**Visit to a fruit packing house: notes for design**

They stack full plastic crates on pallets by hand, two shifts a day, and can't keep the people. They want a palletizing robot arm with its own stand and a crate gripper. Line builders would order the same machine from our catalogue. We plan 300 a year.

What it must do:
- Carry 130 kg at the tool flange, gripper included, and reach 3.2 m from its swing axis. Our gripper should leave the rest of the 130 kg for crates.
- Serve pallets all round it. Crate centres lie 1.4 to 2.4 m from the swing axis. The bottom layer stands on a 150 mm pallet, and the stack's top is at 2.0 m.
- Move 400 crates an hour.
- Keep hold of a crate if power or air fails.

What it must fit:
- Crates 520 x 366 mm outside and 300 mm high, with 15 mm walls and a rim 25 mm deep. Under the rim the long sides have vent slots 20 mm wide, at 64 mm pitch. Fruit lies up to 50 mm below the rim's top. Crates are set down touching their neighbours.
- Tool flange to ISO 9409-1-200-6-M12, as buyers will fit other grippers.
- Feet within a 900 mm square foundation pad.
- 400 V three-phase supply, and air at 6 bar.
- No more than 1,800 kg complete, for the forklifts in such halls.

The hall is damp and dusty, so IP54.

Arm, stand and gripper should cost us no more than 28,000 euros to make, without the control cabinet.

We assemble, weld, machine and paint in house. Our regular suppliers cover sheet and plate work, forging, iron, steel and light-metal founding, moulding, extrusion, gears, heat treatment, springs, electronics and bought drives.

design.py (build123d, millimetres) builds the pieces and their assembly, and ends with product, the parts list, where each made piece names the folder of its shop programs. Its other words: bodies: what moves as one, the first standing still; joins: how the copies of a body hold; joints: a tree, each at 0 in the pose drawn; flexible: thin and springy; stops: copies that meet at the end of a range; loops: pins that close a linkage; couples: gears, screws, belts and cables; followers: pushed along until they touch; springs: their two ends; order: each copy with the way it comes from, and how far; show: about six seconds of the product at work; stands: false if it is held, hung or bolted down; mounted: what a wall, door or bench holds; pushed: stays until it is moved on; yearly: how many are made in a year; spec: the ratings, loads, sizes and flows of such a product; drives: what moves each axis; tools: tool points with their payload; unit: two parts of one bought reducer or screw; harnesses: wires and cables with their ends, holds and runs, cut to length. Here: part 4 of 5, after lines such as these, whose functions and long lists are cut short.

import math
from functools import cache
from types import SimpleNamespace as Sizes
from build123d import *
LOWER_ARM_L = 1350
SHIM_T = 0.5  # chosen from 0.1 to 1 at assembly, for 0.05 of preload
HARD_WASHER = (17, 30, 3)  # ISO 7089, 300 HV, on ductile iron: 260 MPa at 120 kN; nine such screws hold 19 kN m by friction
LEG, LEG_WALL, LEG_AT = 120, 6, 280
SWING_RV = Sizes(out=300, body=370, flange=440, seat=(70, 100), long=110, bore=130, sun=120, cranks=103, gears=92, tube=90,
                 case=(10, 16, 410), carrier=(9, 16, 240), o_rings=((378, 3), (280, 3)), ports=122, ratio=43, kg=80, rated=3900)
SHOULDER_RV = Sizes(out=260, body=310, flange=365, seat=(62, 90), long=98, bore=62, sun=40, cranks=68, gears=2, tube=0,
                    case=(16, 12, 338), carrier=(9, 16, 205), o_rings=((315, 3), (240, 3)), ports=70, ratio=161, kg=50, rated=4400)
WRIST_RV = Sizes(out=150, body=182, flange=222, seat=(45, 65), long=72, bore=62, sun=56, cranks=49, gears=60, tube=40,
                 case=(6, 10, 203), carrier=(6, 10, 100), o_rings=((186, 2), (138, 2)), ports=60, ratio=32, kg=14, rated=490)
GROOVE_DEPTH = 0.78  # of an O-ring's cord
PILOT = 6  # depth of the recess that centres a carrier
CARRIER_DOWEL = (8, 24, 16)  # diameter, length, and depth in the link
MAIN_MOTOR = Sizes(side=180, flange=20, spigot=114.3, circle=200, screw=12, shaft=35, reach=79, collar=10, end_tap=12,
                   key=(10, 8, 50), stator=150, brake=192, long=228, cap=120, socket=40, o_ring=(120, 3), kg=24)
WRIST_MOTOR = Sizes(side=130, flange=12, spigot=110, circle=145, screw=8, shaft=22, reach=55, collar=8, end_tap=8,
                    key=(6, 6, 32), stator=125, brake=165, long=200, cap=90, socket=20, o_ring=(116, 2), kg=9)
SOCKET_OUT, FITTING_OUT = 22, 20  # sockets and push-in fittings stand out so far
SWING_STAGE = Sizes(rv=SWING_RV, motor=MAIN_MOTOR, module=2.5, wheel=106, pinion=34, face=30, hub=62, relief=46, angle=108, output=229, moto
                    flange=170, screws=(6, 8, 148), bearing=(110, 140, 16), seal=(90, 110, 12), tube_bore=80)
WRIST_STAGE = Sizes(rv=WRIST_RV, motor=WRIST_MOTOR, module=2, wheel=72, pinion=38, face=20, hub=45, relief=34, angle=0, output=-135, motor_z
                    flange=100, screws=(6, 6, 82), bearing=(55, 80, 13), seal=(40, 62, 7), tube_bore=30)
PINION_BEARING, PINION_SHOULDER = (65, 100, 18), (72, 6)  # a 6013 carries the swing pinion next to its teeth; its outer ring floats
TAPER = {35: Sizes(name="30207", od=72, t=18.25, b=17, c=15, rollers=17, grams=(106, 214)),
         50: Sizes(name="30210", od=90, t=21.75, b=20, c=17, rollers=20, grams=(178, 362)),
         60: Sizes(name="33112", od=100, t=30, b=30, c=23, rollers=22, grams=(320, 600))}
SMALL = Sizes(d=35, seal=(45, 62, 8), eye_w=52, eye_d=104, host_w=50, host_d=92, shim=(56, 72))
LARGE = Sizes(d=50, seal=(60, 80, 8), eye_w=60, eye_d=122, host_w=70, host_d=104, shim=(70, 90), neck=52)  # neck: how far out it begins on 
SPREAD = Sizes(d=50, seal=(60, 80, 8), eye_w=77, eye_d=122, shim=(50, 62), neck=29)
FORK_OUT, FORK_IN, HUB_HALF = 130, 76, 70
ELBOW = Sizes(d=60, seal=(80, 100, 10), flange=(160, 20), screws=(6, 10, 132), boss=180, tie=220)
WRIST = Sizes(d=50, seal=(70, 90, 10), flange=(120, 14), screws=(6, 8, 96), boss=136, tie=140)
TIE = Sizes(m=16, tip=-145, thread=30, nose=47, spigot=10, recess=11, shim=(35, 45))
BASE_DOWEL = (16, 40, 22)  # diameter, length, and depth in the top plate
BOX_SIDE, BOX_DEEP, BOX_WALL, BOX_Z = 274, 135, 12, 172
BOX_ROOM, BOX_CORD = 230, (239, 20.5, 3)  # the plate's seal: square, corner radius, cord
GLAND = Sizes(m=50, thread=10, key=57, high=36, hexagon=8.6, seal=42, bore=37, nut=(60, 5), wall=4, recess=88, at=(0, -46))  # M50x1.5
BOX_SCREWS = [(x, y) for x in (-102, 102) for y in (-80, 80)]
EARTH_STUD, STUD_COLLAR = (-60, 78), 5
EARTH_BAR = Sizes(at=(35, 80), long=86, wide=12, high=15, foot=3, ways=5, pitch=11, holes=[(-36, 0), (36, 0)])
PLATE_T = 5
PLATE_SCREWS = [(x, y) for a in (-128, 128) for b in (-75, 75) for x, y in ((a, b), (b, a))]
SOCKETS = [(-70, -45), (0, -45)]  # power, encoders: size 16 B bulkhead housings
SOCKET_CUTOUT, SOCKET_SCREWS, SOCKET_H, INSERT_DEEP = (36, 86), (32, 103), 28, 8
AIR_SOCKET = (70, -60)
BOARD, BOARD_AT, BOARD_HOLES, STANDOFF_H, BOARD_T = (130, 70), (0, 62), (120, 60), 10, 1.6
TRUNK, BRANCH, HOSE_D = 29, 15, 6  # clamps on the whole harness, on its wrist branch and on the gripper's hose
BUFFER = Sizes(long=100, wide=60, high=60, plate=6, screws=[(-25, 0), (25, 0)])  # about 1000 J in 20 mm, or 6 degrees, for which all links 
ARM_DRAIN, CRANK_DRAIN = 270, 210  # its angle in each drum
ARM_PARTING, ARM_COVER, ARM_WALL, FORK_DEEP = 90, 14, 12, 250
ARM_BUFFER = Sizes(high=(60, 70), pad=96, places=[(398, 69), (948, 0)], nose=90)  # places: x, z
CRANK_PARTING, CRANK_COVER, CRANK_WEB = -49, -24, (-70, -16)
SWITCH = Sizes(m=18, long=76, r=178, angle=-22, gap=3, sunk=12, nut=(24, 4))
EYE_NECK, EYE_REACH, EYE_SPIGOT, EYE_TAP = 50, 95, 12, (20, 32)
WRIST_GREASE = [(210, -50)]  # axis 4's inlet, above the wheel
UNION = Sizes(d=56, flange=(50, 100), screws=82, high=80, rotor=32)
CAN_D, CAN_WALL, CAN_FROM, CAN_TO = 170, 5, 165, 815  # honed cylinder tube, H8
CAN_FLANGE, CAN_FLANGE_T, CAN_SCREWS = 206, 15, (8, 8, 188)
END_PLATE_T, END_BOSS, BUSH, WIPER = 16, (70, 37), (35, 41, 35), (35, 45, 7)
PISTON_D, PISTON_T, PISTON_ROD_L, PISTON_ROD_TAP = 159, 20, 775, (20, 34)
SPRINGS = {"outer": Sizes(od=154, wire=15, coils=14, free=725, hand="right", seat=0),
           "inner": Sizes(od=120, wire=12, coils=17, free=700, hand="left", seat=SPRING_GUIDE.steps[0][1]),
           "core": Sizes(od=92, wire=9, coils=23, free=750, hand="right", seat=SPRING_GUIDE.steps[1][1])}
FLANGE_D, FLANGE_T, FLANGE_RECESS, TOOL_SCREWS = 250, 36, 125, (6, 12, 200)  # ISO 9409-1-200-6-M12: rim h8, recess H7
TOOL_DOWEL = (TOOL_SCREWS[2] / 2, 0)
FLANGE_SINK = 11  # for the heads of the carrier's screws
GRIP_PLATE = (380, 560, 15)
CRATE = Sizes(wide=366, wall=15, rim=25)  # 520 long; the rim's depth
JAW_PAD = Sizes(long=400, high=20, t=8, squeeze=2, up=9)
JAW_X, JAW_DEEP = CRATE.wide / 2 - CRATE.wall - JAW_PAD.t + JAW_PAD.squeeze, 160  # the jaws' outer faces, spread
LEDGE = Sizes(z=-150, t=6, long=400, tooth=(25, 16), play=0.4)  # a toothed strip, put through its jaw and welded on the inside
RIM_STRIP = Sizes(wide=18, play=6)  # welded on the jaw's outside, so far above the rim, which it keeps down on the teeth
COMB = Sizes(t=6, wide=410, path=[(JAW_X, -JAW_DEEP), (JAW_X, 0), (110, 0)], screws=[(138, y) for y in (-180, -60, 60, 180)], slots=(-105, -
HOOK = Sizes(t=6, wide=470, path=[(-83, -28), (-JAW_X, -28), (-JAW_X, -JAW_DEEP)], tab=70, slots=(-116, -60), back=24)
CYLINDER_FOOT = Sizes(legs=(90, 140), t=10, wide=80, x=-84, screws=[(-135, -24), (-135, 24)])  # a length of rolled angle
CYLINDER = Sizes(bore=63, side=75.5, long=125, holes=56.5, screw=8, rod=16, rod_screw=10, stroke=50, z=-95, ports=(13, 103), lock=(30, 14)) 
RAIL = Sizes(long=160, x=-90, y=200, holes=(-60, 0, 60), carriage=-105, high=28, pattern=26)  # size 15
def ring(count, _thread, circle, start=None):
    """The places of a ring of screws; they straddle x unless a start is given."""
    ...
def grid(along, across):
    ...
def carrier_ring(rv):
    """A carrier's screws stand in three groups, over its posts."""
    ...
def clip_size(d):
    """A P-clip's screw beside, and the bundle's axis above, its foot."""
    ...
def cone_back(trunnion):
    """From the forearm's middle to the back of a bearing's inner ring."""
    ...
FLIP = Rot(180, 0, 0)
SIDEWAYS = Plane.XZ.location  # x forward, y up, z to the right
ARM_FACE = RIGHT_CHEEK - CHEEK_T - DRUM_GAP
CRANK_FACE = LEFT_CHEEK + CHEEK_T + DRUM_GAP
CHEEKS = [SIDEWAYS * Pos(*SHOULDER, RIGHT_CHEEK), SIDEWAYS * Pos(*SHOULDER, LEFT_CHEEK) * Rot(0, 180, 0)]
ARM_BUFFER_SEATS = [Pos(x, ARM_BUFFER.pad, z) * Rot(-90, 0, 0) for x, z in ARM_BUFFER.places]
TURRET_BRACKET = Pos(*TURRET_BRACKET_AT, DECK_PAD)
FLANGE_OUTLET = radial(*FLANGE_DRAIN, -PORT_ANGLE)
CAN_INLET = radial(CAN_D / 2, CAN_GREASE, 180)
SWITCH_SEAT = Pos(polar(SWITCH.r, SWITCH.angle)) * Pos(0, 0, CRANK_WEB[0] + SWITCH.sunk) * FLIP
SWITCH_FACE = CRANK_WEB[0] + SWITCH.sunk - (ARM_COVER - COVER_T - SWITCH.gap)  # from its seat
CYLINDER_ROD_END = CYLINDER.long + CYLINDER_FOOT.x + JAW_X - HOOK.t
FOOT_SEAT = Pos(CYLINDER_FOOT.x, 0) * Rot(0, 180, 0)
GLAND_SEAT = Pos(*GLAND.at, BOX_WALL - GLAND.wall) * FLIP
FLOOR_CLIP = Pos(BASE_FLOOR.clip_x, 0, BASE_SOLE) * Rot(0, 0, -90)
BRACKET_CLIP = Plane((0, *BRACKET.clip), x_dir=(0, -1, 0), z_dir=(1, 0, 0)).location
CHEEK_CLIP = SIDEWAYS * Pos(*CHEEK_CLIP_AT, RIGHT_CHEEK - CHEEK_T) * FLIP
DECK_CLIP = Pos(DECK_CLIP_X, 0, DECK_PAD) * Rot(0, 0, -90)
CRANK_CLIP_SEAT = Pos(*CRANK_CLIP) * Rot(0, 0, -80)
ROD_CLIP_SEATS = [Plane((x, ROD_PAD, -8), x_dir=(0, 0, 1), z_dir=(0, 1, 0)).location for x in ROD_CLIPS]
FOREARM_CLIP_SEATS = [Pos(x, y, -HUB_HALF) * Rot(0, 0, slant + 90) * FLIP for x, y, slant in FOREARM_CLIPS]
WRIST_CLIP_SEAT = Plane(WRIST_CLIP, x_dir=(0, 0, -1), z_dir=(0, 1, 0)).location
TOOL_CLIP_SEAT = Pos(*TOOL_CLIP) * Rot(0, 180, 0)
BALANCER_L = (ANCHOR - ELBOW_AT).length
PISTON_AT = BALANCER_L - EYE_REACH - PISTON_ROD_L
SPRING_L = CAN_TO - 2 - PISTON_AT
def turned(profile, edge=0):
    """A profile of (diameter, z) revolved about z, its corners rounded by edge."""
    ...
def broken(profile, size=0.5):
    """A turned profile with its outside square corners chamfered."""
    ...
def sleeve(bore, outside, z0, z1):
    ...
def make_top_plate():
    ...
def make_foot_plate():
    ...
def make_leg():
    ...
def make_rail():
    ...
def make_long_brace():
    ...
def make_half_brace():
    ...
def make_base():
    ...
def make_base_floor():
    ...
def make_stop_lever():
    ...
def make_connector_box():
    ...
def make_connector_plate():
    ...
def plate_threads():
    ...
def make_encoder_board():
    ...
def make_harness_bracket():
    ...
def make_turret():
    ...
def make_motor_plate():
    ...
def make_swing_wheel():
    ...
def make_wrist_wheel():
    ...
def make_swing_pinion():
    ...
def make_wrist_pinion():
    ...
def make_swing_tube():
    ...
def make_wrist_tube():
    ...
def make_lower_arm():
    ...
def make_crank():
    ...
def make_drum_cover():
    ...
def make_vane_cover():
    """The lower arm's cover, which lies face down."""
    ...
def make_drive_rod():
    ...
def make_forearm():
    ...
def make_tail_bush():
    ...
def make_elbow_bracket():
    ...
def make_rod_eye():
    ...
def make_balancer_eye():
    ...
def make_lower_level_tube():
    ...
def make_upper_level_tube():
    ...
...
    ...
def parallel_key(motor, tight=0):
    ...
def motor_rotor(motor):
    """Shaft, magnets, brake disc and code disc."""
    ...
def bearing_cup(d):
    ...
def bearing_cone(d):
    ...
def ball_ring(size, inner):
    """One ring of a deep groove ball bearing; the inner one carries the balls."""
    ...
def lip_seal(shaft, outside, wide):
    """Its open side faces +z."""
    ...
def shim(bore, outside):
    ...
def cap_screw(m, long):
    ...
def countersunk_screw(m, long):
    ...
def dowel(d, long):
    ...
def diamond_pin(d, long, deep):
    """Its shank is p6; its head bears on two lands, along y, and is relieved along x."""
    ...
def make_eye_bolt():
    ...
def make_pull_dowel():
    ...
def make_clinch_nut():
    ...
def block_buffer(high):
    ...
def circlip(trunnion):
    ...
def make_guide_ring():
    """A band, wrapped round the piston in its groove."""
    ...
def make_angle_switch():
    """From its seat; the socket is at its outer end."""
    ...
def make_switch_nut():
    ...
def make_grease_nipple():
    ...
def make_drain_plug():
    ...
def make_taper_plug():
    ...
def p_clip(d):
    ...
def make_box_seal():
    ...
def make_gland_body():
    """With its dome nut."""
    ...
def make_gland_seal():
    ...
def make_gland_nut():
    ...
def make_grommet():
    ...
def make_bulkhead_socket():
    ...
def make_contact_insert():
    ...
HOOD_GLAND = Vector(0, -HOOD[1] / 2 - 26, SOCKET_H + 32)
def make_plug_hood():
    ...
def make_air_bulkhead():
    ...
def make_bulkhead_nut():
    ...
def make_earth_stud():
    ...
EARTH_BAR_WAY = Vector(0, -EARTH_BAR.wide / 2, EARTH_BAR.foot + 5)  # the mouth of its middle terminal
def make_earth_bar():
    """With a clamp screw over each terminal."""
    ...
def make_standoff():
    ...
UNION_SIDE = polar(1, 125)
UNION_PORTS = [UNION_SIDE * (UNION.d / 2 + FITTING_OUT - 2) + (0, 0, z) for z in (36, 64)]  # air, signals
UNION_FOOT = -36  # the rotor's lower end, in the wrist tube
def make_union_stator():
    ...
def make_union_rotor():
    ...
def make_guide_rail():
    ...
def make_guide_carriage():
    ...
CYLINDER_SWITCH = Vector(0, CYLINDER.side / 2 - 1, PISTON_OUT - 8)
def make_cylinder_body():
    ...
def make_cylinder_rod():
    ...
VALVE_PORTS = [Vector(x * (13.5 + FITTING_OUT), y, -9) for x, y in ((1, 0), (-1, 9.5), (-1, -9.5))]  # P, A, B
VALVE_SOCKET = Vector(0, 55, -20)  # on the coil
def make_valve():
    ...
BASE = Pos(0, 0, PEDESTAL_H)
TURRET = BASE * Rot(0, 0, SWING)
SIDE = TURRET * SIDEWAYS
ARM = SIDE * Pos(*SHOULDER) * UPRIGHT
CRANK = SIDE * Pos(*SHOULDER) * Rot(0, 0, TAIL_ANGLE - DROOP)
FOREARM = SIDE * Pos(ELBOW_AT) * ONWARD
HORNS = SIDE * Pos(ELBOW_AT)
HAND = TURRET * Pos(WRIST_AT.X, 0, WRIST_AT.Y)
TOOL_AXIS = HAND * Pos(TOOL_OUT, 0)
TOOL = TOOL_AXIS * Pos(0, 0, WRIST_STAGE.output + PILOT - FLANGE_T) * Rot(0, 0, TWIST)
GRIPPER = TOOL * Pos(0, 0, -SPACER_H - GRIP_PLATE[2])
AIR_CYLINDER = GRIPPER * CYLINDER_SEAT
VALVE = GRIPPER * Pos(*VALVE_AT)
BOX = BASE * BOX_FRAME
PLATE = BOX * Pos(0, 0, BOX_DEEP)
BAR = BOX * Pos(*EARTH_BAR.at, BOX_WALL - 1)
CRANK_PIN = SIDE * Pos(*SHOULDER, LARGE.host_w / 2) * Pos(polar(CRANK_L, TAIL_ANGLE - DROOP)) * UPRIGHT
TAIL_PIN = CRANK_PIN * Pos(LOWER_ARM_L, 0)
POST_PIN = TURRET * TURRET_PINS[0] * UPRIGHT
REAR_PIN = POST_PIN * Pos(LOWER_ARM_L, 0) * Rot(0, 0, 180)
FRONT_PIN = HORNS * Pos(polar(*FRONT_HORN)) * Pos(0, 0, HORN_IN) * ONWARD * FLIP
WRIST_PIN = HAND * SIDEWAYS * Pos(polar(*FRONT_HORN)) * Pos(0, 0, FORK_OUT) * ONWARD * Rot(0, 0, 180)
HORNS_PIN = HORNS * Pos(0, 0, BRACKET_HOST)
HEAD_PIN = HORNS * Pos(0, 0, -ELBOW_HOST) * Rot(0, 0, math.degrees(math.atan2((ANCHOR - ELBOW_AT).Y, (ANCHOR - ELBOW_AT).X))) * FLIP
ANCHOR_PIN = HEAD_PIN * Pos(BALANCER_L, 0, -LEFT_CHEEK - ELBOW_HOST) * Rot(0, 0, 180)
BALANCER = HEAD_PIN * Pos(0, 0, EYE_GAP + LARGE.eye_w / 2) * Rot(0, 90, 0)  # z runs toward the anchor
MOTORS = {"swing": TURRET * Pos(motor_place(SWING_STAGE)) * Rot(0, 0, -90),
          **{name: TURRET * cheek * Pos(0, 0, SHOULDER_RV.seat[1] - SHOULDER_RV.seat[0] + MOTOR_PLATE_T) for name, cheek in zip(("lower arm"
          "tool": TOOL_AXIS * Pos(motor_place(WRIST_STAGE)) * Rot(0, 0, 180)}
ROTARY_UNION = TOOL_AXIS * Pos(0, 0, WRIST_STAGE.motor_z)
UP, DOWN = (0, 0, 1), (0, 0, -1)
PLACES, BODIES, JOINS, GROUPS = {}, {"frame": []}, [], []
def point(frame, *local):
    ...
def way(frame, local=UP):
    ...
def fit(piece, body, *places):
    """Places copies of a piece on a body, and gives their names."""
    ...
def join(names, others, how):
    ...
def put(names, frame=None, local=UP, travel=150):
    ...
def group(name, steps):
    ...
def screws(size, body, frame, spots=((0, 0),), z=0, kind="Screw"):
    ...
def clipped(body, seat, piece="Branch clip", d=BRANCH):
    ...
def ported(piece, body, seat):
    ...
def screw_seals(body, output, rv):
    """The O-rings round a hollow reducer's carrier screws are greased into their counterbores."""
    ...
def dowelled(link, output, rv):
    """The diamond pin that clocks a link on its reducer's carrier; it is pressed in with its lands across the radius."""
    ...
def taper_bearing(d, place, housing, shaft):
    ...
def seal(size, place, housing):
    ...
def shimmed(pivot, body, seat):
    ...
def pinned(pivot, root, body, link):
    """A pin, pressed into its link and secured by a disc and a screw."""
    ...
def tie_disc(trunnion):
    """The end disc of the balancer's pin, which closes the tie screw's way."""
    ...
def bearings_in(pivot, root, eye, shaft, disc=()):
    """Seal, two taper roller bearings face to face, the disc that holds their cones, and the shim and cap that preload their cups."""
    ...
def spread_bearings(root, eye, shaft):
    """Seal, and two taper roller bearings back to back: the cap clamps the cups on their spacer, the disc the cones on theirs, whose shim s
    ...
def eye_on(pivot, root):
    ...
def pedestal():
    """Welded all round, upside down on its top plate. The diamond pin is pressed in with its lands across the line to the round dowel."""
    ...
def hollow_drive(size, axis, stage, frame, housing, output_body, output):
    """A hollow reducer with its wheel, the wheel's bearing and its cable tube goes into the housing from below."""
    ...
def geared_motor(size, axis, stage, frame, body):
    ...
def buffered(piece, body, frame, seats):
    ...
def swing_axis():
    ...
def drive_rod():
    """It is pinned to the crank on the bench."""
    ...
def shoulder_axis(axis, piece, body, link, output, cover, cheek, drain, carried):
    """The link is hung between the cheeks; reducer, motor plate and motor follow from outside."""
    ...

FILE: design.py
def trunnions(pieces, shims, trunnion, body, frame, forearm):
    """Circlips, bearings and seals go into the forearm on the bench; the two trunnions then come in through the fork and are tied, and the half shims slide under their flanges."""
    bench, fork, shafts, left = [], [], [], frame * FLIP
    ties = [shimmed(TIE, body, left * Pos(0, 0, -SHIM_T / 2)) | {"travel": 150}, screws(f"M{TIE.m}x{trunnion.tie}", body, left, z=FORK_OUT + TIE.tip + trunnion.tie) | {"travel": 260}]
    for piece, side, tie in zip(pieces, (frame, left), ties):
        seat, m, cup = side * Pos(0, 0, FORK_OUT), trunnion.screws[1], side * Pos(0, 0, cone_back(trunnion) - TAPER[trunnion.d].t)
        shaft = fit(piece, body, seat)
        bench += [put(join(fit(f"Circlip {TAPER[trunnion.d].od}", "forearm", cup), forearm, "snap"), side, travel=60), put(taper_bearing(trunnion.d, cup, forearm, shaft), side),
                  put(seal(trunnion.seal, side * Pos(0, 0, HUB_HALF - 1) * FLIP, forearm), side)]
        halves = [put(fit(shims, body, half), half, (0, 1, 0), 90) for half in (seat, seat * Rot(0, 0, 180))]
        fork += [put(shaft, side), tie, *halves, screws("M10x30" if m == 10 else "M8x25", body, seat, ring(*trunnion.screws), trunnion.flange[1] - m)]
        shafts.append(shaft)
    return bench, fork, shafts


def wrist():
    stage, housing = WRIST_STAGE, fit("Wrist housing", "wrist", HAND)
    output, flange = TOOL * Pos(0, 0, FLANGE_T - PILOT), join(fit("Tool flange", "tool", TOOL), ["Wrist tube-1"], "glue")
    flange = group("tool flange", [put(flange), dowelled(flange, output, stage.rv), ported("Drain plug", "tool", TOOL * FLANGE_OUTLET), screw_seals("tool", output, stage.rv)])
    steps = [put(housing), *hollow_drive("Wrist", "tool", stage, TOOL_AXIS, housing, "tool", output),
             put(flange, TOOL, DOWN), screws("M10x30", "tool", TOOL * Pos(0, 0, PILOT + FLANGE_SINK) * FLIP, carrier_ring(stage.rv)),
             *geared_motor("Wrist", "tool", stage, TOOL_AXIS, "wrist")]
    union = fit("Union stator", "wrist", ROTARY_UNION) + join(fit("Union rotor", "tool", ROTARY_UNION), ["Wrist tube-1"], "glue")
    return group("wrist", [*steps, put(group("rotary union", [put(union)]), HAND), screws("M6x20", "wrist", ROTARY_UNION, [(0, -UNION.screws / 2), (0, UNION.screws / 2)], 8),
                           ported("Grease nipple", "wrist", HAND * Pos(*WRIST_GREASE[0], stage.motor_z)), *clipped("wrist", HAND * WRIST_CLIP_SEAT)])


def levelling_rod(size, roots, pins, comes):
    """Two cast eyes are MIG welded to a tube in a jig, and then bored in one clamping at the arm's length; pins that aren't there yet go in through the empty eyes."""
    body, frames = f"{size.lower()} rod", [eye_on(SMALL, root) for root in roots]
    tube = fit(f"{size} level tube", body, frames[0] * Rot(0, 90, 0))
    eyes = [join(fit("Rod eye", body, frame), tube, "weld") for frame in frames]
    steps = [put(group(body, [put(tube), *[put(eye, frame, (-1, 0, 0), 30) for eye, frame in zip(eyes, frames)]]), comes, travel=300)]
    for root, (shaft, pinning), eye in zip(roots, pins, eyes):
        steps += pinning + bearings_in(SMALL, root, eye, shaft)
    return steps


def balancer(trunnion, anchor_pin):
    head, can = fit("Balancer head", "balancer", eye_on(LARGE, HEAD_PIN)), fit("Balancer can", "balancer", BALANCER)
    piston, end, neck = [BALANCER * Pos(0, 0, z) for z in (PISTON_AT, CAN_TO, BALANCER_L - EYE_REACH)]
    shell = [put(head), put(join(can, head, "weld"), BALANCER), put(join(fit("Can flange", "balancer", end), can, "weld"), BALANCER)]
    disc = fit("Piston", "piston", piston)
    plunger = group("piston", [put(fit("Piston rod", "piston", piston)), put(disc, BALANCER, DOWN), screws("M20x50", "piston", piston * FLIP, z=PISTON_T),
                               put(fit("Guide ring", "piston", piston), BALANCER, DOWN, 40), put(fit("Spring guide", "piston", piston), BALANCER, travel=800)])
    plate, eye = fit("Can end plate", "balancer", end), fit("Balancer eye", "piston", eye_on(SMALL, ANCHOR_PIN))
    wiper = end * Pos(0, 0, END_BOSS[1] - WIPER[2])
    lid = group("can end", [put(plate), put(join(fit("Guide bush", "balancer", wiper * Pos(0, 0, -BUSH[2])), plate, "press"), BALANCER),
                            put(join(fit("Rod wiper", "balancer", wiper), plate, "press"), BALANCER)])
    springs = [put(fit(f"{name.title()} spring", "balancer", piston * Pos(0, 0, spring.seat)), BALANCER, travel=800) for name, spring in SPRINGS.items()]
    unit = group("balancer", [*shell, ported("Grease nipple", "balancer", BALANCER * CAN_INLET), put(plunger, BALANCER, travel=700), *springs,
                              put(fit("Spring guide", "balancer", piston * Pos(0, 0, SPRING_L) * FLIP), BALANCER, travel=400), put(lid, BALANCER, travel=300),
                              screws("M8x30", "balancer", end, ring(*CAN_SCREWS), END_PLATE_T), put(fit("Stud M20x60", "piston", neck * Pos(0, 0, 28)), BALANCER), put(eye, BALANCER)])
    return [put(unit, HEAD_PIN, travel=300), *bearings_in(LARGE, HEAD_PIN, head, trunnion, tie_disc(trunnion)), *bearings_in(SMALL, ANCHOR_PIN, eye, anchor_pin)]


def linkage(post_pin, anchor_pin):
    forearm = fit("Forearm", "forearm", FOREARM)
    elbow_bench, elbow_fork, (right, left) = trunnions(("Bracket trunnion", "Elbow trunnion"), "Elbow shim", ELBOW, "lower arm", ARM * Pos(LOWER_ARM_L, 0), forearm)
    wrist_bench, wrist_fork, _ = trunnions(("Wrist trunnion", "Left wrist trunnion"), "Wrist shim", WRIST, "wrist", HAND * SIDEWAYS, forearm)
    clips = [step for seat in FOREARM_CLIP_SEATS for step in clipped("forearm", FOREARM * seat)]
    bush = join(fit("Tail bush", "forearm", TAIL_PIN), forearm, "press")
    steps = [put(group("forearm", [put(forearm), put(bush, TAIL_PIN), *elbow_bench, *wrist_bench, *clips]), ARM, (1, 0, 0), 400), *elbow_fork]
    bracket, (tail_pin, pinning) = fit("Elbow bracket", "elbow bracket", HORNS), pinned(LARGE, TAIL_PIN, "forearm", bush)
    return [*steps, *pinning, *bearings_in(LARGE, TAIL_PIN, ["Drive rod-1"], tail_pin),
            put(bracket, HORNS), *spread_bearings(HORNS_PIN, bracket, right), put(wrist(), HAND, (1, 0, 0), 300), *wrist_fork,
            *levelling_rod("Lower", (POST_PIN, REAR_PIN), [(post_pin, []), pinned(SMALL, REAR_PIN, "elbow bracket", bracket)], SIDE),
            *levelling_rod("Upper", (FRONT_PIN, WRIST_PIN), [pinned(SMALL, FRONT_PIN, "elbow bracket", bracket), pinned(SMALL, WRIST_PIN, "wrist", ["Wrist housing-1"])], TURRET),
            *balancer(left, anchor_pin)]


def jaw(name, body, side):
    """Its ledge and its strip over the rim are welded to it, and its pad is stuck on over the paint."""
    sheet, face = fit(f"{name} jaw", body, GRIPPER), side * Pos(JAW_X, 0, LEDGE.z)
    return group(f"{name.lower()} jaw", [put(sheet), put(join(fit(f"{name} ledge", body, face * Pos(-COMB.t, 0)), sheet, "weld"), side, (-1, 0, 0), 30),
                                         put(join(fit(f"{name} strip", body, face * Pos(0, 0, LEDGE.t + CRATE.rim + RIM_STRIP.play)), sheet, "weld"), side, (1, 0, 0), 30),
                                         put(join(fit("Jaw pad", body, face * Pos(0, 0, JAW_PAD.up)), sheet, "glue"), side, (1, 0, 0), 30)])


def gripper():
    under, threads = GRIPPER * FLIP, gripper_threads()
    below = lambda spots: [(x, -y) for x, y in spots]
    guides = [fit("Guide rail", "tool", under * Pos(RAIL.x, y)) + fit("Guide carriage", "jaw", under * Pos(RAIL.carriage, y)) for y in (-RAIL.y, RAIL.y)]
    drawn_in = {carriage: way(under, (CYLINDER.stroke, 0, 0)) for _, carriage in guides}
    steps = [put(fit("Gripper plate", "tool", GRIPPER)), *[put(guide, under) for guide in guides],
             screws("M4x20", "tool", under, [spot for spot in threads[4] if spot[0] != RAIL.x], 9.7),
             screws("M4x20", "tool", under, [spot for spot in threads[4] if spot[0] == RAIL.x], 9.7) | {"aside": drawn_in},
             put(fit("Cylinder foot", "tool", GRIPPER * FOOT_SEAT), under), screws("M8x25", "tool", under, below(CYLINDER_FOOT.screws), CYLINDER_FOOT.t),
             put(fit("Cylinder body", "tool", AIR_CYLINDER) + fit("Cylinder rod", "jaw", AIR_CYLINDER), AIR_CYLINDER, DOWN, 80),
             screws("M8x25", "tool", AIR_CYLINDER, grid(CYLINDER.holes, CYLINDER.holes), CYLINDER.long + CYLINDER_FOOT.t),
             put(jaw("Hook", "jaw", GRIPPER * Rot(0, 0, 180)), under), screws("M4x10", "jaw", under, below(carriage_screws()), RAIL.high + HOOK.t),
             screws("M10x20", "jaw", AIR_CYLINDER, z=CYLINDER_ROD_END + HOOK.t),
             put(fit("Valve", "tool", VALVE), under), screws("M3x25", "tool", under, below(threads[3]), 18), *clipped("tool", GRIPPER * TOOL_CLIP_SEAT, "Tool clip", HOSE_D),
             put(jaw("Comb", "tool", GRIPPER), under), screws("M8x20", "tool", under, below(COMB.screws), COMB.t) | {"travel": 200}]
    dowel = join(fit("Dowel 12x100", "tool", GRIPPER * Pos(*TOOL_DOWEL, 2)), ["Tool flange-1"], "press")
    return [put(dowel, under), put(fit("Gripper spacer", "tool", GRIPPER * Pos(0, 0, GRIP_PLATE[2])), under), put(group("gripper", steps), under),
            screws("M12x110", "tool", under, ring(*TOOL_SCREWS))]


def connector_box():
    """Sockets and bulkhead come with their gaskets; the screws and studs that pass through plate or floor go in with thread sealant."""
    gland = BOX * GLAND_SEAT
    box = group("connector box", [put(fit("Connector box", "frame", BOX)), put(fit("Gland body", "frame", gland) + fit("Gland seal", "frame", gland), gland),
                                  put(fit("Gland nut", "frame", gland), BOX), put(fit("Earth stud", "frame", BOX * Pos(*EARTH_STUD, BOX_WALL - 1)), BOX),
                                  put(fit("Earth bar", "frame", BAR), BOX), screws("M6x25", "frame", BAR, EARTH_BAR.holes, EARTH_BAR.high),
                                  put(fit("Box seal", "frame", PLATE * Pos(0, 0, -GROOVE_DEPTH * BOX_CORD[2] / 2)), BOX)])
    outside, board, air = PLATE * Pos(0, 0, PLATE_T), PLATE * Pos(*BOARD_AT) * FLIP, PLATE * Pos(*AIR_SOCKET)
    sockets = [[fit(piece, "frame", outside * Pos(*spot))[0] for piece in ("Bulkhead socket", "Contact insert", "Plug hood")] for spot in SOCKETS]
    plate = group("connector plate", [
        put(fit("Connector plate", "frame", PLATE)), *[put(unit, PLATE) for unit in sockets], screws("M4x10", "frame", outside, plate_threads()[4], 4),
        put(fit("Air bulkhead", "frame", air * Pos(0, 0, PLATE_T)), PLATE), put(fit("Bulkhead nut", "frame", air), PLATE, DOWN),
        put(fit("Standoff", "frame", *[board * Pos(*spot) for spot in grid(*BOARD_HOLES)]), board),
        put(fit("Encoder board", "frame", board * Pos(0, 0, STANDOFF_H)), board), screws("M3x6", "frame", board, grid(*BOARD_HOLES), STANDOFF_H + BOARD_T)])
    return [put(box, BOX), screws("M8x25", "frame", BOX, BOX_SCREWS, BOX_WALL - 1), put(plate, BOX), screws("M5x12", "frame", outside, PLATE_SCREWS)]


STEPS = [put(group("pedestal", pedestal())), *swing_axis(),
         *shoulder_axis("forearm", "Crank", "crank", CRANK, CRANK * Pos(0, 0, CRANK_FACE + PILOT) * FLIP, CRANK * Pos(0, 0, CRANK_COVER), TURRET * CHEEKS[1],
                        CRANK_DRAIN, drive_rod()),
         *pinned(SMALL, ANCHOR_PIN, "turret", ["Turret-1"])[1],
         *shoulder_axis("lower arm", "Lower arm", "lower arm", ARM, ARM * Pos(0, 0, ARM_FACE - PILOT), ARM * Pos(0, 0, ARM_COVER) * FLIP, TURRET * CHEEKS[0],
                        ARM_DRAIN, [*buffered("Low arm buffer", "lower arm", ARM, ARM_BUFFER_SEATS[:1]), *buffered("Arm buffer", "lower arm", ARM, ARM_BUFFER_SEATS[1:])]),
         *linkage(["Small pin-1"], ["Small pin-2"]), *gripper(), *connector_box()]


# ================================================================ wiring
# The controller stands in a cabinet of its own. Its two-channel stop circuit takes the torque off all four drives and drops the brakes.
# The fuses of all rails, and the drives' overload protection, are in that cabinet. The robot works behind an interlocked fence
#   400 V three-phase, servo drives 1 to 3   21 A each, 52 A peak   power socket 1-9    motors of axes 1 to 3, 6 mm2, 40 A contacts
#   400 V three-phase, servo drive 4         4.7 A, 12 A peak       power socket 10-12  wrist motor, 1 mm2
#   protective earth                                                power socket 13-14  the box's stud, and the earth bar: a terminal for each motor
#   24 V, four brake outputs                 1 A each               power socket 15-22  spring brakes, 0.5 mm2, insulated like the phases
#   5 V and four RS-485 pairs, the drives    0.1 A each             signal socket, J6   encoders on J1 to J4 of the encoder board
#   3.6 V, lithium cell on that board        30 uA each                                 the encoders' turn counters
#   24 V, one output and one input of the PLC   0.15 A              signal socket, J6   valve and jaw switch on J5, through the slip ring
#   24 V, both channels of the stop circuit  0.05 A                 signal socket, J6   the switch for the angle between the arms, on J7
#   screens                                                         signal socket, J6   each cable's drain wire; earthed through the board's standoffs
#   air, 6 bar                                                      air bulkhead        valve and cylinder, through the rotary union
# Unpowered, the valve spreads the jaws; without air, the cylinder's lock keeps them spread. The cabinet's pressure switch stops the robot under 5.5 bar.
TOOL_NETS = ["+24V", "0V", "VALVE", "JAW"]
ANGLE_NETS = ["+24V", "ANGLE2", "0V", "ANGLE1"]
SIGNAL_NETS = ["+5V", "GND", *[f"SD{axis}{line}" for axis in (1, 2, 3, 4) for line in "AB"], "+5V", "GND", *TOOL_NETS, "ANGLE1", "ANGLE2", "SCREEN", "SCREEN"]
AXES = dict(enumerate(MOTORS, 1))
HOSE = {"kind": "PU hose 6x4", "d": HOSE_D, "colour": "blue"}
CONTACTS = [{"amps": 40, "mm2": 6}, {"amps": 16}]  # power socket, signal socket
# From its clamp on the base's floor the trunk rises up axis 1. The swing twists the 540 mm that stand upright, by 330 degrees a metre at most.
RISE = [(-70, 0, 68), (-14, 0, 140), (0, 0, 240), (0, -4, 400), (-5, -28, 570)]
ALONG_X, ALONG_Y, BACK = (1, 0, 0), (0, 1, 0), (0, -1, 0)


def encoder_nets(axis):
    return ["+5V", "GND", f"SD{axis}A", f"SD{axis}B", "VBAT", "GND"]


def end(on, by, frame, spot, out, leaves=None, **more):
    return {"on": on, "by": by, "at": point(frame, *spot), "out": way(frame, out), **({"exit": way(frame, leaves)} if leaves else {}), **more}


def on_board(reference):
    return {"board": "Encoder board-1", "ref": reference, "keyed": "numbered sleeve and lead length"}


def clip_hold(seat, piece="Branch clip", d=BRANCH):
    number = next(k for k, place in enumerate(PLACES[piece], 1) if (place.position - seat.position).length < 1)
    return {"by": f"{piece}-{number}", "at": point(seat, 0, 0, clip_size(d)[1]), "along": way(seat, ALONG_Y)}


def breakout(frame, spot, along):
    return {"at": point(frame, *spot), "along": way(frame, along)}


def led(frame, *spots):
    return [point(frame, *spot) for spot in spots]


def motor_ends():
    """Angled plugs: M40 or M17 for power and brake, M12 for the encoder."""
    ends = {}
    for (axis, name), copy in zip(AXES.items(), (1, 3, 2, 1)):
        size, motor, plug = ("Wrist", WRIST_MOTOR, "M17 7") if name == "tool" else ("Main", MAIN_MOTOR, "M40 8")
        ends[f"motor{axis}"] = end(f"{size} motor housing-{copy}", plug, MOTORS[name], power_socket(motor), BACK, DOWN)
        ends[f"encoder{axis}"] = end(f"{size} motor encoder-{copy}", "M12 8", MOTORS[name], encoder_socket(motor), BACK, (0.7, 0, -0.7))
    return ends

def motor_wires(axis):
    size, amps = ("1 mm2", 4.7) if AXES[axis] == "tool" else ("6 mm2", 21)
    return [*[[f"{phase}{axis}", f"power.{3 * axis - 2 + k}", f"motor{axis}.{pin}", f"{size} flex 600 V black", amps] for k, (phase, pin) in enumerate(zip("UVW", (1, 4, 3)))],
            ["PE", f"bar.{1 + axis}", f"motor{axis}.2", f"{size} flex 600 V green-yellow"],
            *[[f"BRAKE{axis}{pole}", f"power.{13 + 2 * axis + k}", f"motor{axis}.{5 + k}", f"0.5 mm2 flex 600 V {colour}", 1] for k, (pole, colour) in enumerate(zip("+-", ("red", "blue")))]]


def signal_cable(first, second, nets):
    """Twisted pairs; the screen's drain wire takes the last pin."""
    colours = ("brown", "white", "green", "yellow", "pink", "grey")
    cores = [[net, str(pin), str(pin), colour, 0.15] for pin, (net, colour) in enumerate(zip(nets, colours), 1)]
    return {"kind": f"{len(nets)}x0.25 screened twisted-pair robot cable", "d": 5, "from": first, "to": second,
            "cores": [*cores, ["SCREEN", str(len(nets) + 1), str(len(nets) + 1), "screen", 0]]}


def socket_back(number):
    return end(f"Bulkhead socket-{number}", "heavy-duty 25", PLATE, (*SOCKETS[number - 1], -INSERT_DEEP), DOWN,
               drawn=f"Contact insert-{number}", fitted_in_place=True, keyed="coding pins", **CONTACTS[number - 1])


def sleeved(colour, *via):
    return {"via": list(via), "cover": f"{colour} sleeve"}


def arm_harness():
    """Up the hollow swing axis to the three main motors; the wrist's branch loops round the shoulder and follows crank, drive rod and forearm."""
    drive_rod, side = eye_on(LARGE, CRANK_PIN), tuple(UNION_SIDE)
    ends = {"power": socket_back(1), "air": end("Air bulkhead-1", "fitting", PLATE, (*AIR_SOCKET, PLATE_T - 22), DOWN),
            **{f"J{k}": on_board(f"J{k}") for k in (1, 2, 3, 4, 5, 7)}, **motor_ends(),
            "angle": end("Angle switch-1", "M12 5", CRANK * SWITCH_SEAT, (0, 0, SWITCH_FACE + SWITCH.long + 10), UP, (0.8, 0.6, 0)),
            "earth": end("Earth stud-1", "ring M6", BOX, (*EARTH_STUD, BOX_WALL - 1 + STUD_COLLAR), BACK, row=way(BOX)),
            "bar": end("Earth bar-1", "ferrule", BAR, EARTH_BAR_WAY, BACK, row=way(BAR, ALONG_X), pitch=EARTH_BAR.pitch),
            "union": end("Union stator-1", "fitting", ROTARY_UNION, UNION_PORTS[0], side), "ring": end("Union stator-1", "M12 5", ROTARY_UNION, UNION_PORTS[1], side)}
    holds = {"box": breakout(BOX, (*GLAND.at, 22), UP), "base": {"by": "Gland seal-1", **breakout(BOX * GLAND_SEAT, (0, 0, 21), UP)},
             "floor": clip_hold(BASE * FLOOR_CLIP, "Trunk clip", TRUNK), "cheek": clip_hold(TURRET * CHEEK_CLIP, "Trunk clip", TRUNK),
             "turret": clip_hold(TURRET * TURRET_BRACKET * BRACKET_CLIP, "Trunk clip", TRUNK), "deck": clip_hold(TURRET * DECK_CLIP),
             "at1": breakout(TURRET, (-170, 60, 520), (-0.3, 0.85, 0.45)), "at2": breakout(SIDE, (212, 470, 260), (0.2, 0.45, 0.9)),
             "at3": breakout(SIDE, (212, 470, -226), (0.2, 0.45, -0.9)), "at4": breakout(HAND, (215, 156, -4), ALONG_X),
             "at5": breakout(CRANK * CRANK_CLIP_SEAT, (0, 40, clip_size(BRANCH)[1]), ALONG_Y),
             "crank": clip_hold(CRANK * CRANK_CLIP_SEAT), **{f"rod{k}": clip_hold(drive_rod * seat) for k, seat in enumerate(ROD_CLIP_SEATS, 1)},
             **{f"forearm{k}": clip_hold(FOREARM * seat) for k, seat in enumerate(FOREARM_CLIP_SEATS, 1)}, "wrist": clip_hold(HAND * WRIST_CLIP_SEAT)}
    # The leads lie in loops in the box, so that the plate tilts open for a change of cell with every plug in place.
    loops = {"power": (215, (-25, 5, 60), (-75, 5, 62)), "air": (225, (30, 5, 58), (80, -5, 55)), "J1": (270, (-45, -15, 50), (-92, 40, 42), (-80, 70, 62)),
             "J2": (270, (-25, 10, 50), (-50, 80, 42), (-32, 85, 66)), "J3": (254, (-5, 20, 48), (-5, 88, 40), (-7, 85, 70)),
             "J4": (255, (12, 15, 50), (25, 85, 42), (16, 85, 68)), "J5": (270, (28, 5, 50), (58, 76, 42), (40, 85, 66)), "J7": (270, (45, -15, 50), (92, 40, 42), (80, 70, 62))}
    power, *leads = [["box", long, *led(BOX, *spots), name] for name, (long, *spots) in loops.items()]
    runs = [{"via": power, "cover": "ties"}, *leads, ["box", 155, "earth"], ["box", 145, "bar"], ["box", 35, "base"],
            sleeved("black", "base", 188, "floor", 790, *led(BASE, *RISE), "turret", 425, *led(SIDE, (-7, 778, 62), (-5, 798, 106), (-7, 765, 158), (-9, 680, 166)), "cheek"),
            sleeved("black", "cheek", 355, *led(SIDE, (-45, 452, 140), (-120, 445, 85), (-155, 470, 10)), "at1"),
            sleeved("black", "cheek", 395, *led(SIDE, (30, 455, 140), (135, 445, 105), (195, 455, 150), (205, 455, 210)), "at2"),
            sleeved("black", "cheek", 495, *led(SIDE, (20, 460, 120), (110, 465, 20), (195, 455, -118), (205, 455, -176)), "at3"),
            *[sleeved("black", f"at{axis}", long, f"motor{axis}") for axis, long in zip(AXES, (195, 215, 215, 210))],
            *[[f"at{axis}", long, f"encoder{axis}"] for axis, long in zip(AXES, (270, 330, 315, 265))],
            sleeved("white", "cheek", 345, *led(SIDE, (20, 445, 125), (105, 432, 45), (170, 431, 5)), "deck",
                    760, *led(SIDE, (340, 480, -3), (385, 590, -5), (340, 700, -5), (225, 750, -5)), "crank", 40, "at5",
                    1010, *led(CRANK, (400, 70, -2), (520, 40, 0)), *led(drive_rod, (100, 170, -40), (300, 245, -12)), "rod1", 261, "rod2", 261, "rod3",
                    765, *led(drive_rod, (1200, 215, -50)), *led(FOREARM, (-450, 70, -70)), "forearm1",
                    1360, *led(FOREARM, (50, 185, -82), (230, 165, -72), (380, 150, -25), (600, 145, -25), (800, 116, -62), (950, 88, -80)), "forearm2",
                    700, *led(FOREARM, (1270, 25, -130), (1400, 0, -170)), "wrist", 66, "at4"),
            ["at5", 340, *led(CRANK, (320, -10, -5), (300, -90, -8), (260, -120, -60)), "angle"],
            ["at4", 270, *led(HAND, (262, 156, 30), (215, 150, 60), (185, 95, 52)), "union"],
            ["at4", 280, *led(HAND, (270, 156, 45), (220, 160, 92), (175, 115, 80)), "ring"]]
    cables = [*[signal_cable(f"J{axis}", f"encoder{axis}", encoder_nets(axis)) for axis in AXES], signal_cable("J5", "ring", TOOL_NETS),
              signal_cable("J7", "angle", ANGLE_NETS), {**HOSE, "from": "air", "to": "union"}]
    wires = [*[["PE", f"power.{pin}", f"{to}.1", "6 mm2 flex 600 V green-yellow"] for pin, to in ((13, "bar"), (14, "earth"))], *[wire for axis in AXES for wire in motor_wires(axis)]]
    return {"name": "Arm", "after": "@connector box", "ends": ends, "holds": holds, "runs": runs, "wires": wires, "cables": cables}


def signal_link():
    return {"name": "Signal link", "after": "Encoder board-1", "ends": {"J6": on_board("J6"), "signals": socket_back(2)},
            "runs": [{"via": ["J6", 200, *led(PLATE, (35, 55, -65), (10, -15, -65)), "signals"], "cover": "twisted"}],
            "wires": [[net, f"J6.{pin}", f"signals.{pin}", "AWG24 " + ("red" if "+" in net else "black" if net in ("GND", "0V") else "white"), 0.2]
                      for pin, net in enumerate(SIGNAL_NETS, 1)]}


def gripper_harnesses():
    """The union gets its hose on the bench; hose and leads hang through the wrist until the gripper is on."""
    late = {"after": "@gripper"}
    supply, *outlets = [end("Valve-1", "fitting", VALVE, port, (math.copysign(1, port.X), 0, 0)) for port in VALVE_PORTS]
    ends = {"union": end("Union rotor-1", "fitting", ROTARY_UNION, (5, 0, UNION_FOOT), DOWN), "ring": end("Union rotor-1", "lead", ROTARY_UNION, (-5, 0, UNION_FOOT), DOWN),
            "supply": supply | late, "coil": end("Valve-1", "M8 4", VALVE, VALVE_SOCKET, DOWN, ALONG_Y, keyed="lead length", **late),
            "switch": end("Cylinder body-1", "M8 4", AIR_CYLINDER, CYLINDER_SWITCH + (0, 3, 20), ALONG_Y, DOWN, keyed="lead length", **late)}
    holds = {"tube": breakout(ROTARY_UNION, (0, 0, UNION_FOOT - 60), DOWN), "plate": breakout(GRIPPER, (0, 0, 40), DOWN),
             "clip": clip_hold(GRIPPER * TOOL_CLIP_SEAT, "Tool clip", HOSE_D) | late}
    feed = {"name": "Gripper", "after": "Union rotor-1", "ends": ends, "holds": holds, "cables": [{**HOSE, "from": "union", "to": "supply"}],
            "runs": [["union", 62, "tube"], ["ring", 62, "tube"], {"via": ["tube", 132, "plate"], "cover": "spiral"}, ["plate", 135, "coil"],
                     ["plate", 192, *led(GRIPPER, (50, -5, -22), (102, -40, -20)), "clip", 73, "supply"], ["plate", 210, *led(GRIPPER, (20, 25, -25), (30, 60, -75)), "switch"]],
            "wires": [[net, f"ring.{pin}", to, f"AWG22 {colour}", 0.15] for pin, (net, to, colour)
                      in enumerate(zip(TOOL_NETS, ("switch.1", "coil.3", "coil.4", "switch.4"), ("brown", "blue", "black", "white")), 1)]}
    ports = [end("Cylinder body-1", "fitting", AIR_CYLINDER, (0, -CYLINDER.side / 2 - FITTING_OUT, z), BACK) for z in CYLINDER.ports]
    return [feed, *[{"name": f"Jaw {name}", "after": "Valve-1", "ends": {"valve": outlet, "cylinder": port}, "runs": [["valve", long, "cylinder"]],
                     "cables": [{**HOSE, "from": "valve", "to": "cylinder"}]} for name, outlet, port, long in zip(("grips", "frees"), outlets, ports, (165, 175))]]


def floor_lines():
    """The two cables to the cabinet hang from the connector box; the air line is taped to a leg of the pedestal."""
    kinds = (("Power cable", "11x6 + 11x1 screened cable", 32, 21, 1465), ("Signal cable", "20x0.25 screened twisted-pair cable", 12, 0.4, 1490))
    cables = [{"name": name, "runs": [["plug", long, [-520, -x, 200], "cabinet"]], "cables": [{"kind": kind, "d": d, "from": "plug", "to": "cabinet", "amps": amps}],
               "ends": {"plug": end(f"Bulkhead socket-{k}", "heavy-duty 25", PLATE * Pos(x, y, PLATE_T), HOOD_GLAND, BACK, drawn=f"Plug hood-{k}", keyed="coding pins",
                                    **CONTACTS[k - 1]),
                        "cabinet": {"by": "open", "at": [-420 + x / 2, 450, d / 2 + 1], "out": BACK}}}
              for k, ((x, y), (name, kind, d, amps, long)) in enumerate(zip(SOCKETS, kinds), 1)]
    x, y = LEG / 2 - LEG_AT - 15, -LEG_AT - LEG / 2 - 3.5
    air = {"name": "Air line", "cables": [{**HOSE, "from": "robot", "to": "mains"}],
           "ends": {"robot": end("Air bulkhead-1", "fitting", PLATE, (*AIR_SOCKET, PLATE_T + 18), UP), "mains": {"by": "open", "at": [x, -520, 4], "out": ALONG_Y}},
           "holds": {name: {"by": "tape", "on": "Leg-1", "at": [x, y, z], "along": along} for name, z, along in (("high", 700, (0.7, 0, -0.7)), ("low", 130, DOWN))},
           "runs": [["robot", 795, [-520, -85, 1130], [-450, -200, 820], [-350, -350, 745], "high", 582, "low", 240, "mains"]]}
    return [*cables, air]


HARNESSES = [arm_harness(), signal_link(), *gripper_harnesses(), *floor_lines()]


def copies(piece, shape):
    return [place * shape for place in PLACES[piece]]


if __name__ == "__main__":
    assembly = Compound(children=[
        *copies("Top plate", make_top_plate()),  # Top plate
        *copies("Leg", make_leg()),  # Leg
        *copies("Rail", make_rail()),  # Rail
        *copies("Long brace", make_long_brace()),  # Long brace
        *copies("Half brace", make_half_brace()),  # Half brace
        *copies("Foot plate", make_foot_plate()),  # Foot plate
        *copies("Dowel 16x40", dowel(*BASE_DOWEL[:2])),  # Dowel 16x40
        *copies("Diamond pin 16x40", diamond_pin(*BASE_DOWEL)),  # Diamond pin 16x40
        *copies("Turret", make_turret()),  # Turret
        *copies("Swing wheel", make_swing_wheel()),  # Swing wheel
        *copies("Swing centre gear", centre_sleeve(SWING_STAGE)),  # Swing centre gear
        *copies("Swing reducer case", reducer_case(SWING_RV)),  # Swing reducer case
        *copies("Swing reducer seal", reducer_seal(SWING_RV)),  # Swing reducer seal
        *copies("Swing main bearing", reducer_bearing(SWING_RV)),  # Swing main bearing
        *copies("Swing reducer carrier", reducer_carrier(SWING_RV)),  # Swing reducer carrier
        *copies("Swing cycloid disc", reducer_disc(SWING_RV)),  # Swing cycloid disc
        *copies("Swing crankshaft", reducer_crankshaft(SWING_RV)),  # Swing crankshaft
        *copies("O-ring 378x3", o_ring(378, 3)),  # O-ring 378x3
        *copies("O-ring 280x3", o_ring(280, 3)),  # O-ring 280x3
        *copies("Swing wheel outer ring", ball_ring(SWING_STAGE.bearing, False)),  # Swing wheel outer ring
        *copies("Swing wheel inner ring", ball_ring(SWING_STAGE.bearing, True)),  # Swing wheel inner ring
        *copies("Lip seal 90", lip_seal(*SWING_STAGE.seal)),  # Lip seal 90
        *copies("Swing tube", make_swing_tube()),  # Swing tube
        *copies("O-ring 90x2", o_ring(90, 2)),  # O-ring 90x2
        *copies("Base", make_base()),  # Base
        *copies("Base floor", make_base_floor()),  # Base floor
        *copies("Stop lever", make_stop_lever()),  # Stop lever
        *copies("Pull dowel 20x90", make_pull_dowel()),  # Pull dowel 20x90
        *copies("Clinch nut M6", make_clinch_nut()),  # Clinch nut M6
        *copies("Dowel 8x24", diamond_pin(*CARRIER_DOWEL)),  # Dowel 8x24
        *copies("Washer M16", turned(sleeve(*HARD_WASHER[:2], 0, HARD_WASHER[2]))),  # Washer M16
        *copies("O-ring 18x2", o_ring(18, 2)),  # O-ring 18x2
        *copies("O-ring 12x2", o_ring(12, 2)),  # O-ring 12x2
        *copies("Eye bolt", make_eye_bolt()),  # Eye bolt
        *copies("Buffer", block_buffer(BUFFER.high)),  # Buffer
        *copies("Low arm buffer", block_buffer(ARM_BUFFER.high[0])),  # Low arm buffer
        *copies("Arm buffer", block_buffer(ARM_BUFFER.high[1])),  # Arm buffer
        *copies("Grommet", make_grommet()),  # Grommet
        *copies("Harness bracket", make_harness_bracket()),  # Harness bracket
        *copies("Trunk clip", p_clip(TRUNK)),  # Trunk clip
        *copies("Branch clip", p_clip(BRANCH)),  # Branch clip
        *copies("Grease nipple", make_grease_nipple()),  # Grease nipple
        *copies("Drain plug", make_drain_plug()),  # Drain plug
        *copies("Taper plug", make_taper_plug()),  # Taper plug
        *copies("Swing pinion", make_swing_pinion()),  # Swing pinion
        *copies("Pinion outer ring", ball_ring(PINION_BEARING, False)),  # Pinion outer ring
        *copies("Pinion inner ring", ball_ring(PINION_BEARING, True)),  # Pinion inner ring
        *copies("Small end disc", make_small_end_disc()),  # Small end disc
        *copies("Main motor rotor", motor_rotor(MAIN_MOTOR)),  # Main motor rotor
        *copies("Main motor housing", motor_housing(MAIN_MOTOR)),  # Main motor housing
        *copies("Main motor seal", motor_seal(MAIN_MOTOR)),  # Main motor seal
        *copies("Main motor stator", motor_winding(MAIN_MOTOR)),  # Main motor stator
        *copies("Main motor brake", motor_brake(MAIN_MOTOR)),  # Main motor brake
        *copies("Main motor encoder", motor_encoder(MAIN_MOTOR)),  # Main motor encoder
        *copies("Main motor bearing", motor_bearing(MAIN_MOTOR)),  # Main motor bearing
        *copies("Main motor key", parallel_key(MAIN_MOTOR)),  # Main motor key
        *copies("O-ring 120x3", o_ring(120, 3)),  # O-ring 120x3
        *copies("Small pin", make_small_pin()),  # Small pin
        *copies("Drive rod", make_drive_rod()),  # Drive rod
        *copies("Large pin", make_large_pin()),  # Large pin
        *copies("Large end disc", make_large_end_disc()),  # Large end disc
        *copies("Lip seal 60", lip_seal(*LARGE.seal)),  # Lip seal 60
        *copies("Cup 30210", bearing_cup(50)),  # Cup 30210
        *copies("Cone 30210", bearing_cone(50)),  # Cone 30210
        *copies("Large cap", make_large_cap()),  # Large cap
        *copies("Shim 70", shim(*LARGE.shim)),  # Shim 70
        *copies("Crank", make_crank()),  # Crank
        *copies("Drum cover", make_drum_cover()),  # Drum cover
        *copies("Vane cover", make_vane_cover()),  # Vane cover
        *copies("Angle switch", make_angle_switch()),  # Angle switch
        *copies("Switch nut", make_switch_nut()),  # Switch nut
        *copies("Shoulder reducer case", reducer_case(SHOULDER_RV)),  # Shoulder reducer case
        *copies("Shoulder reducer seal", reducer_seal(SHOULDER_RV)),  # Shoulder reducer seal
        *copies("Shoulder main bearing", reducer_bearing(SHOULDER_RV)),  # Shoulder main bearing
        *copies("Shoulder reducer carrier", reducer_carrier(SHOULDER_RV)),  # Shoulder reducer carrier
        *copies("Shoulder cycloid disc", reducer_disc(SHOULDER_RV)),  # Shoulder cycloid disc
        *copies("Shoulder crankshaft", reducer_crankshaft(SHOULDER_RV)),  # Shoulder crankshaft
        *copies("O-ring 315x3", o_ring(315, 3)),  # O-ring 315x3
        *copies("O-ring 240x3", o_ring(240, 3)),  # O-ring 240x3
        *copies("Motor plate", make_motor_plate()),  # Motor plate
        *copies("Shoulder input gear", make_input_gear()),  # Shoulder input gear
        *copies("Lower arm", make_lower_arm()),  # Lower arm
        *copies("Forearm", make_forearm()),  # Forearm
        *copies("Tail bush", make_tail_bush()),  # Tail bush
        *copies("Elbow trunnion", make_elbow_trunnion()),  # Elbow trunnion
        *copies("Bracket trunnion", make_bracket_trunnion()),  # Bracket trunnion
        *copies("Circlip 100", circlip(ELBOW)),  # Circlip 100
        *copies("Circlip 90", circlip(WRIST)),  # Circlip 90
        *copies("Cup 33112", bearing_cup(60)),  # Cup 33112
        *copies("Cone 33112", bearing_cone(60)),  # Cone 33112
        *copies("Elbow shim", make_elbow_shim()),  # Elbow shim
        *copies("Lip seal 80", lip_seal(*ELBOW.seal)),  # Lip seal 80
        *copies("Wrist trunnion", make_wrist_trunnion()),  # Wrist trunnion
        *copies("Left wrist trunnion", make_left_wrist_trunnion()),  # Left wrist trunnion
        *copies("Trunnion end disc", make_trunnion_end_disc()),  # Trunnion end disc
        *copies("Shim 35", shim(*TIE.shim)),  # Shim 35
        *copies("Wrist shim", make_wrist_shim()),  # Wrist shim
        *copies("Shim 50", shim(*SPREAD.shim)),  # Shim 50
        *copies("Lip seal 70", lip_seal(*WRIST.seal)),  # Lip seal 70
        *copies("Elbow bracket", make_elbow_bracket()),  # Elbow bracket
        *copies("Cup spacer", make_cup_spacer()),  # Cup spacer
        *copies("Cone spacer", make_cone_spacer()),  # Cone spacer
        *copies("Bracket cap", make_bracket_cap()),  # Bracket cap
        *copies("Wrist housing", make_wrist_housing()),  # Wrist housing
        *copies("Wrist wheel", make_wrist_wheel()),  # Wrist wheel
        *copies("Wrist centre gear", centre_sleeve(WRIST_STAGE)),  # Wrist centre gear
        *copies("Wrist reducer case", reducer_case(WRIST_RV)),  # Wrist reducer case
        *copies("Wrist reducer seal", reducer_seal(WRIST_RV)),  # Wrist reducer seal
        *copies("Wrist main bearing", reducer_bearing(WRIST_RV)),  # Wrist main bearing
        *copies("Wrist reducer carrier", reducer_carrier(WRIST_RV)),  # Wrist reducer carrier
        *copies("Wrist cycloid disc", reducer_disc(WRIST_RV)),  # Wrist cycloid disc
        *copies("Wrist crankshaft", reducer_crankshaft(WRIST_RV)),  # Wrist crankshaft
        *copies("O-ring 186x2", o_ring(186, 2)),  # O-ring 186x2
        *copies("O-ring 138x2", o_ring(138, 2)),  # O-ring 138x2
        *copies("Wrist wheel outer ring", ball_ring(WRIST_STAGE.bearing, False)),  # Wrist wheel outer ring
        *copies("Wrist wheel inner ring", ball_ring(WRIST_STAGE.bearing, True)),  # Wrist wheel inner ring
        *copies("Lip seal 40", lip_seal(*WRIST_STAGE.seal)),  # Lip seal 40
        *copies("Wrist tube", make_wrist_tube()),  # Wrist tube
        *copies("O-ring 40x2", o_ring(40, 2)),  # O-ring 40x2
        *copies("Tool flange", make_tool_flange()),  # Tool flange
        *copies("Wrist pinion", make_wrist_pinion()),  # Wrist pinion
        *copies("Pinion end disc", make_pinion_end_disc()),  # Pinion end disc
        *copies("Wrist motor rotor", motor_rotor(WRIST_MOTOR)),  # Wrist motor rotor
        *copies("Wrist motor housing", motor_housing(WRIST_MOTOR)),  # Wrist motor housing
        *copies("Wrist motor seal", motor_seal(WRIST_MOTOR)),  # Wrist motor seal
        *copies("Wrist motor stator", motor_winding(WRIST_MOTOR)),  # Wrist motor stator
        *copies("Wrist motor brake", motor_brake(WRIST_MOTOR)),  # Wrist motor brake
        *copies("Wrist motor encoder", motor_encoder(WRIST_MOTOR)),  # Wrist motor encoder
        *copies("Wrist motor bearing", motor_bearing(WRIST_MOTOR)),  # Wrist motor bearing
        *copies("Wrist motor key", parallel_key(WRIST_MOTOR)),  # Wrist motor key
        *copies("O-ring 116x2", o_ring(116, 2)),  # O-ring 116x2
        *copies("Union stator", make_union_stator()),  # Union stator
        *copies("Union rotor", make_union_rotor()),  # Union rotor
        *copies("Lower level tube", make_lower_level_tube()),  # Lower level tube
        *copies("Rod eye", make_rod_eye()),  # Rod eye
        *copies("Lip seal 45", lip_seal(*SMALL.seal)),  # Lip seal 45
        *copies("Cup 30207", bearing_cup(35)),  # Cup 30207
        *copies("Cone 30207", bearing_cone(35)),  # Cone 30207
        *copies("Small cap", make_small_cap()),  # Small cap
        *copies("Shim 56", shim(*SMALL.shim)),  # Shim 56
        *copies("Upper level tube", make_upper_level_tube()),  # Upper level tube
        *copies("Balancer head", make_balancer_head()),  # Balancer head
        *copies("Balancer can", make_balancer_can()),  # Balancer can
        *copies("Can flange", make_can_flange()),  # Can flange
        *copies("Piston rod", make_piston_rod()),  # Piston rod
        *copies("Piston", make_piston()),  # Piston
        *copies("Can end plate", make_can_end_plate()),  # Can end plate
        *copies("Balancer eye", make_balancer_eye()),  # Balancer eye
        *copies("Guide bush", turned(broken(sleeve(BUSH[0] + 0.08, BUSH[1] + 0.08, 0, BUSH[2])))),  # Guide bush
        *copies("Rod wiper", lip_seal(*WIPER)),  # Rod wiper
        *copies("Guide ring", make_guide_ring()),  # Guide ring
        *copies("Spring guide", make_spring_guide()),  # Spring guide
        *copies("Outer spring", make_outer_spring()),  # Outer spring
        *copies("Inner spring", make_inner_spring()),  # Inner spring
        *copies("Core spring", make_core_spring()),  # Core spring
        *copies("Stud M20x60", turned(broken(sleeve(0, 20, -60, 0)))),  # Stud M20x60
        *copies("Guide rail", make_guide_rail()),  # Guide rail
        *copies("Guide carriage", make_guide_carriage()),  # Guide carriage
        *copies("Gripper plate", make_gripper_plate()),  # Gripper plate
        *copies("Cylinder foot", make_cylinder_foot()),  # Cylinder foot
        *copies("Cylinder body", make_cylinder_body()),  # Cylinder body
        *copies("Cylinder rod", make_cylinder_rod()),  # Cylinder rod
        *copies("Hook jaw", make_hook_jaw()),  # Hook jaw
        *copies("Valve", make_valve()),  # Valve
        *copies("Tool clip", p_clip(HOSE_D)),  # Tool clip
        *copies("Comb jaw", make_comb_jaw()),  # Comb jaw
        *copies("Comb ledge", make_comb_ledge()),  # Comb ledge
        *copies("Hook ledge", make_hook_ledge()),  # Hook ledge
        *copies("Comb strip", make_comb_strip()),  # Comb strip
        *copies("Hook strip", make_hook_strip()),  # Hook strip
        *copies("Jaw pad", make_jaw_pad()),  # Jaw pad
        *copies("Dowel 12x100", dowel(12, 100)),  # Dowel 12x100
        *copies("Gripper spacer", make_gripper_spacer()),  # Gripper spacer
        *copies("Connector box", make_connector_box()),  # Connector box
        *copies("Gland body", make_gland_body()),  # Gland body
        *copies("Gland seal", make_gland_seal()),  # Gland seal
        *copies("Gland nut", make_gland_nut()),  # Gland nut
        *copies("Box seal", make_box_seal()),  # Box seal
        *copies("Bulkhead socket", make_bulkhead_socket()),  # Bulkhead socket
        *copies("Contact insert", make_contact_insert()),  # Contact insert
        *copies("Plug hood", make_plug_hood()),  # Plug hood
        *copies("Connector plate", make_connector_plate()),  # Connector plate
        *copies("Air bulkhead", make_air_bulkhead()),  # Air bulkhead
        *copies("Bulkhead nut", make_bulkhead_nut()),  # Bulkhead nut
        *copies("Earth stud", make_earth_stud()),  # Earth stud
        *copies("Earth bar", make_earth_bar()),  # Earth bar
        *copies("Standoff", make_standoff()),  # Standoff
        *copies("Encoder board", make_encoder_board()),  # Encoder board
        *copies("Screw M8x25", cap_screw(8, 25)),  # Screw M8x25
        *copies("Screw M16x55", cap_screw(16, 55)),  # Screw M16x55
        *copies("Screw M16x50", cap_screw(16, 50)),  # Screw M16x50
        *copies("Screw M20x75", cap_screw(20, 75)),  # Screw M20x75
        *copies("Screw M6x10", cap_screw(6, 10)),  # Screw M6x10
        *copies("Countersunk screw M12x30", countersunk_screw(12, 30)),  # Countersunk screw M12x30
        *copies("Screw M12x35", cap_screw(12, 35)),  # Screw M12x35
        *copies("Screw M6x20", cap_screw(6, 20)),  # Screw M6x20
        *copies("Screw M6x25", cap_screw(6, 25)),  # Screw M6x25
        *copies("Screw M5x10", cap_screw(5, 10)),  # Screw M5x10
        *copies("Screw M16x100", cap_screw(16, 100)),  # Screw M16x100
        *copies("Screw M16x140", cap_screw(TIE.m, WRIST.tie)),  # Screw M16x140
        *copies("Screw M16x220", cap_screw(TIE.m, ELBOW.tie)),  # Screw M16x220
        *copies("Screw M12x80", cap_screw(12, 80)),  # Screw M12x80
        *copies("Screw M12x50", cap_screw(12, 50)),  # Screw M12x50
        *copies("Screw M10x30", cap_screw(10, 30)),  # Screw M10x30
        *copies("Screw M10x40", cap_screw(10, 40)),  # Screw M10x40
        *copies("Countersunk screw M8x20", countersunk_screw(8, 20)),  # Countersunk screw M8x20
        *copies("Screw M20x50", cap_screw(20, 50)),  # Screw M20x50
        *copies("Screw M8x30", cap_screw(8, 30)),  # Screw M8x30
        *copies("Screw M4x20", cap_screw(4, 20)),  # Screw M4x20
        *copies("Screw M10x20", cap_screw(10, 20)),  # Screw M10x20
        *copies("Screw M10x25", cap_screw(10, 25)),  # Screw M10x25
        *copies("Screw M8x20", cap_screw(8, 20)),  # Screw M8x20
        *copies("Screw M6x16", cap_screw(6, 16)),  # Screw M6x16
        *copies("Screw M4x10", cap_screw(4, 10)),  # Screw M4x10
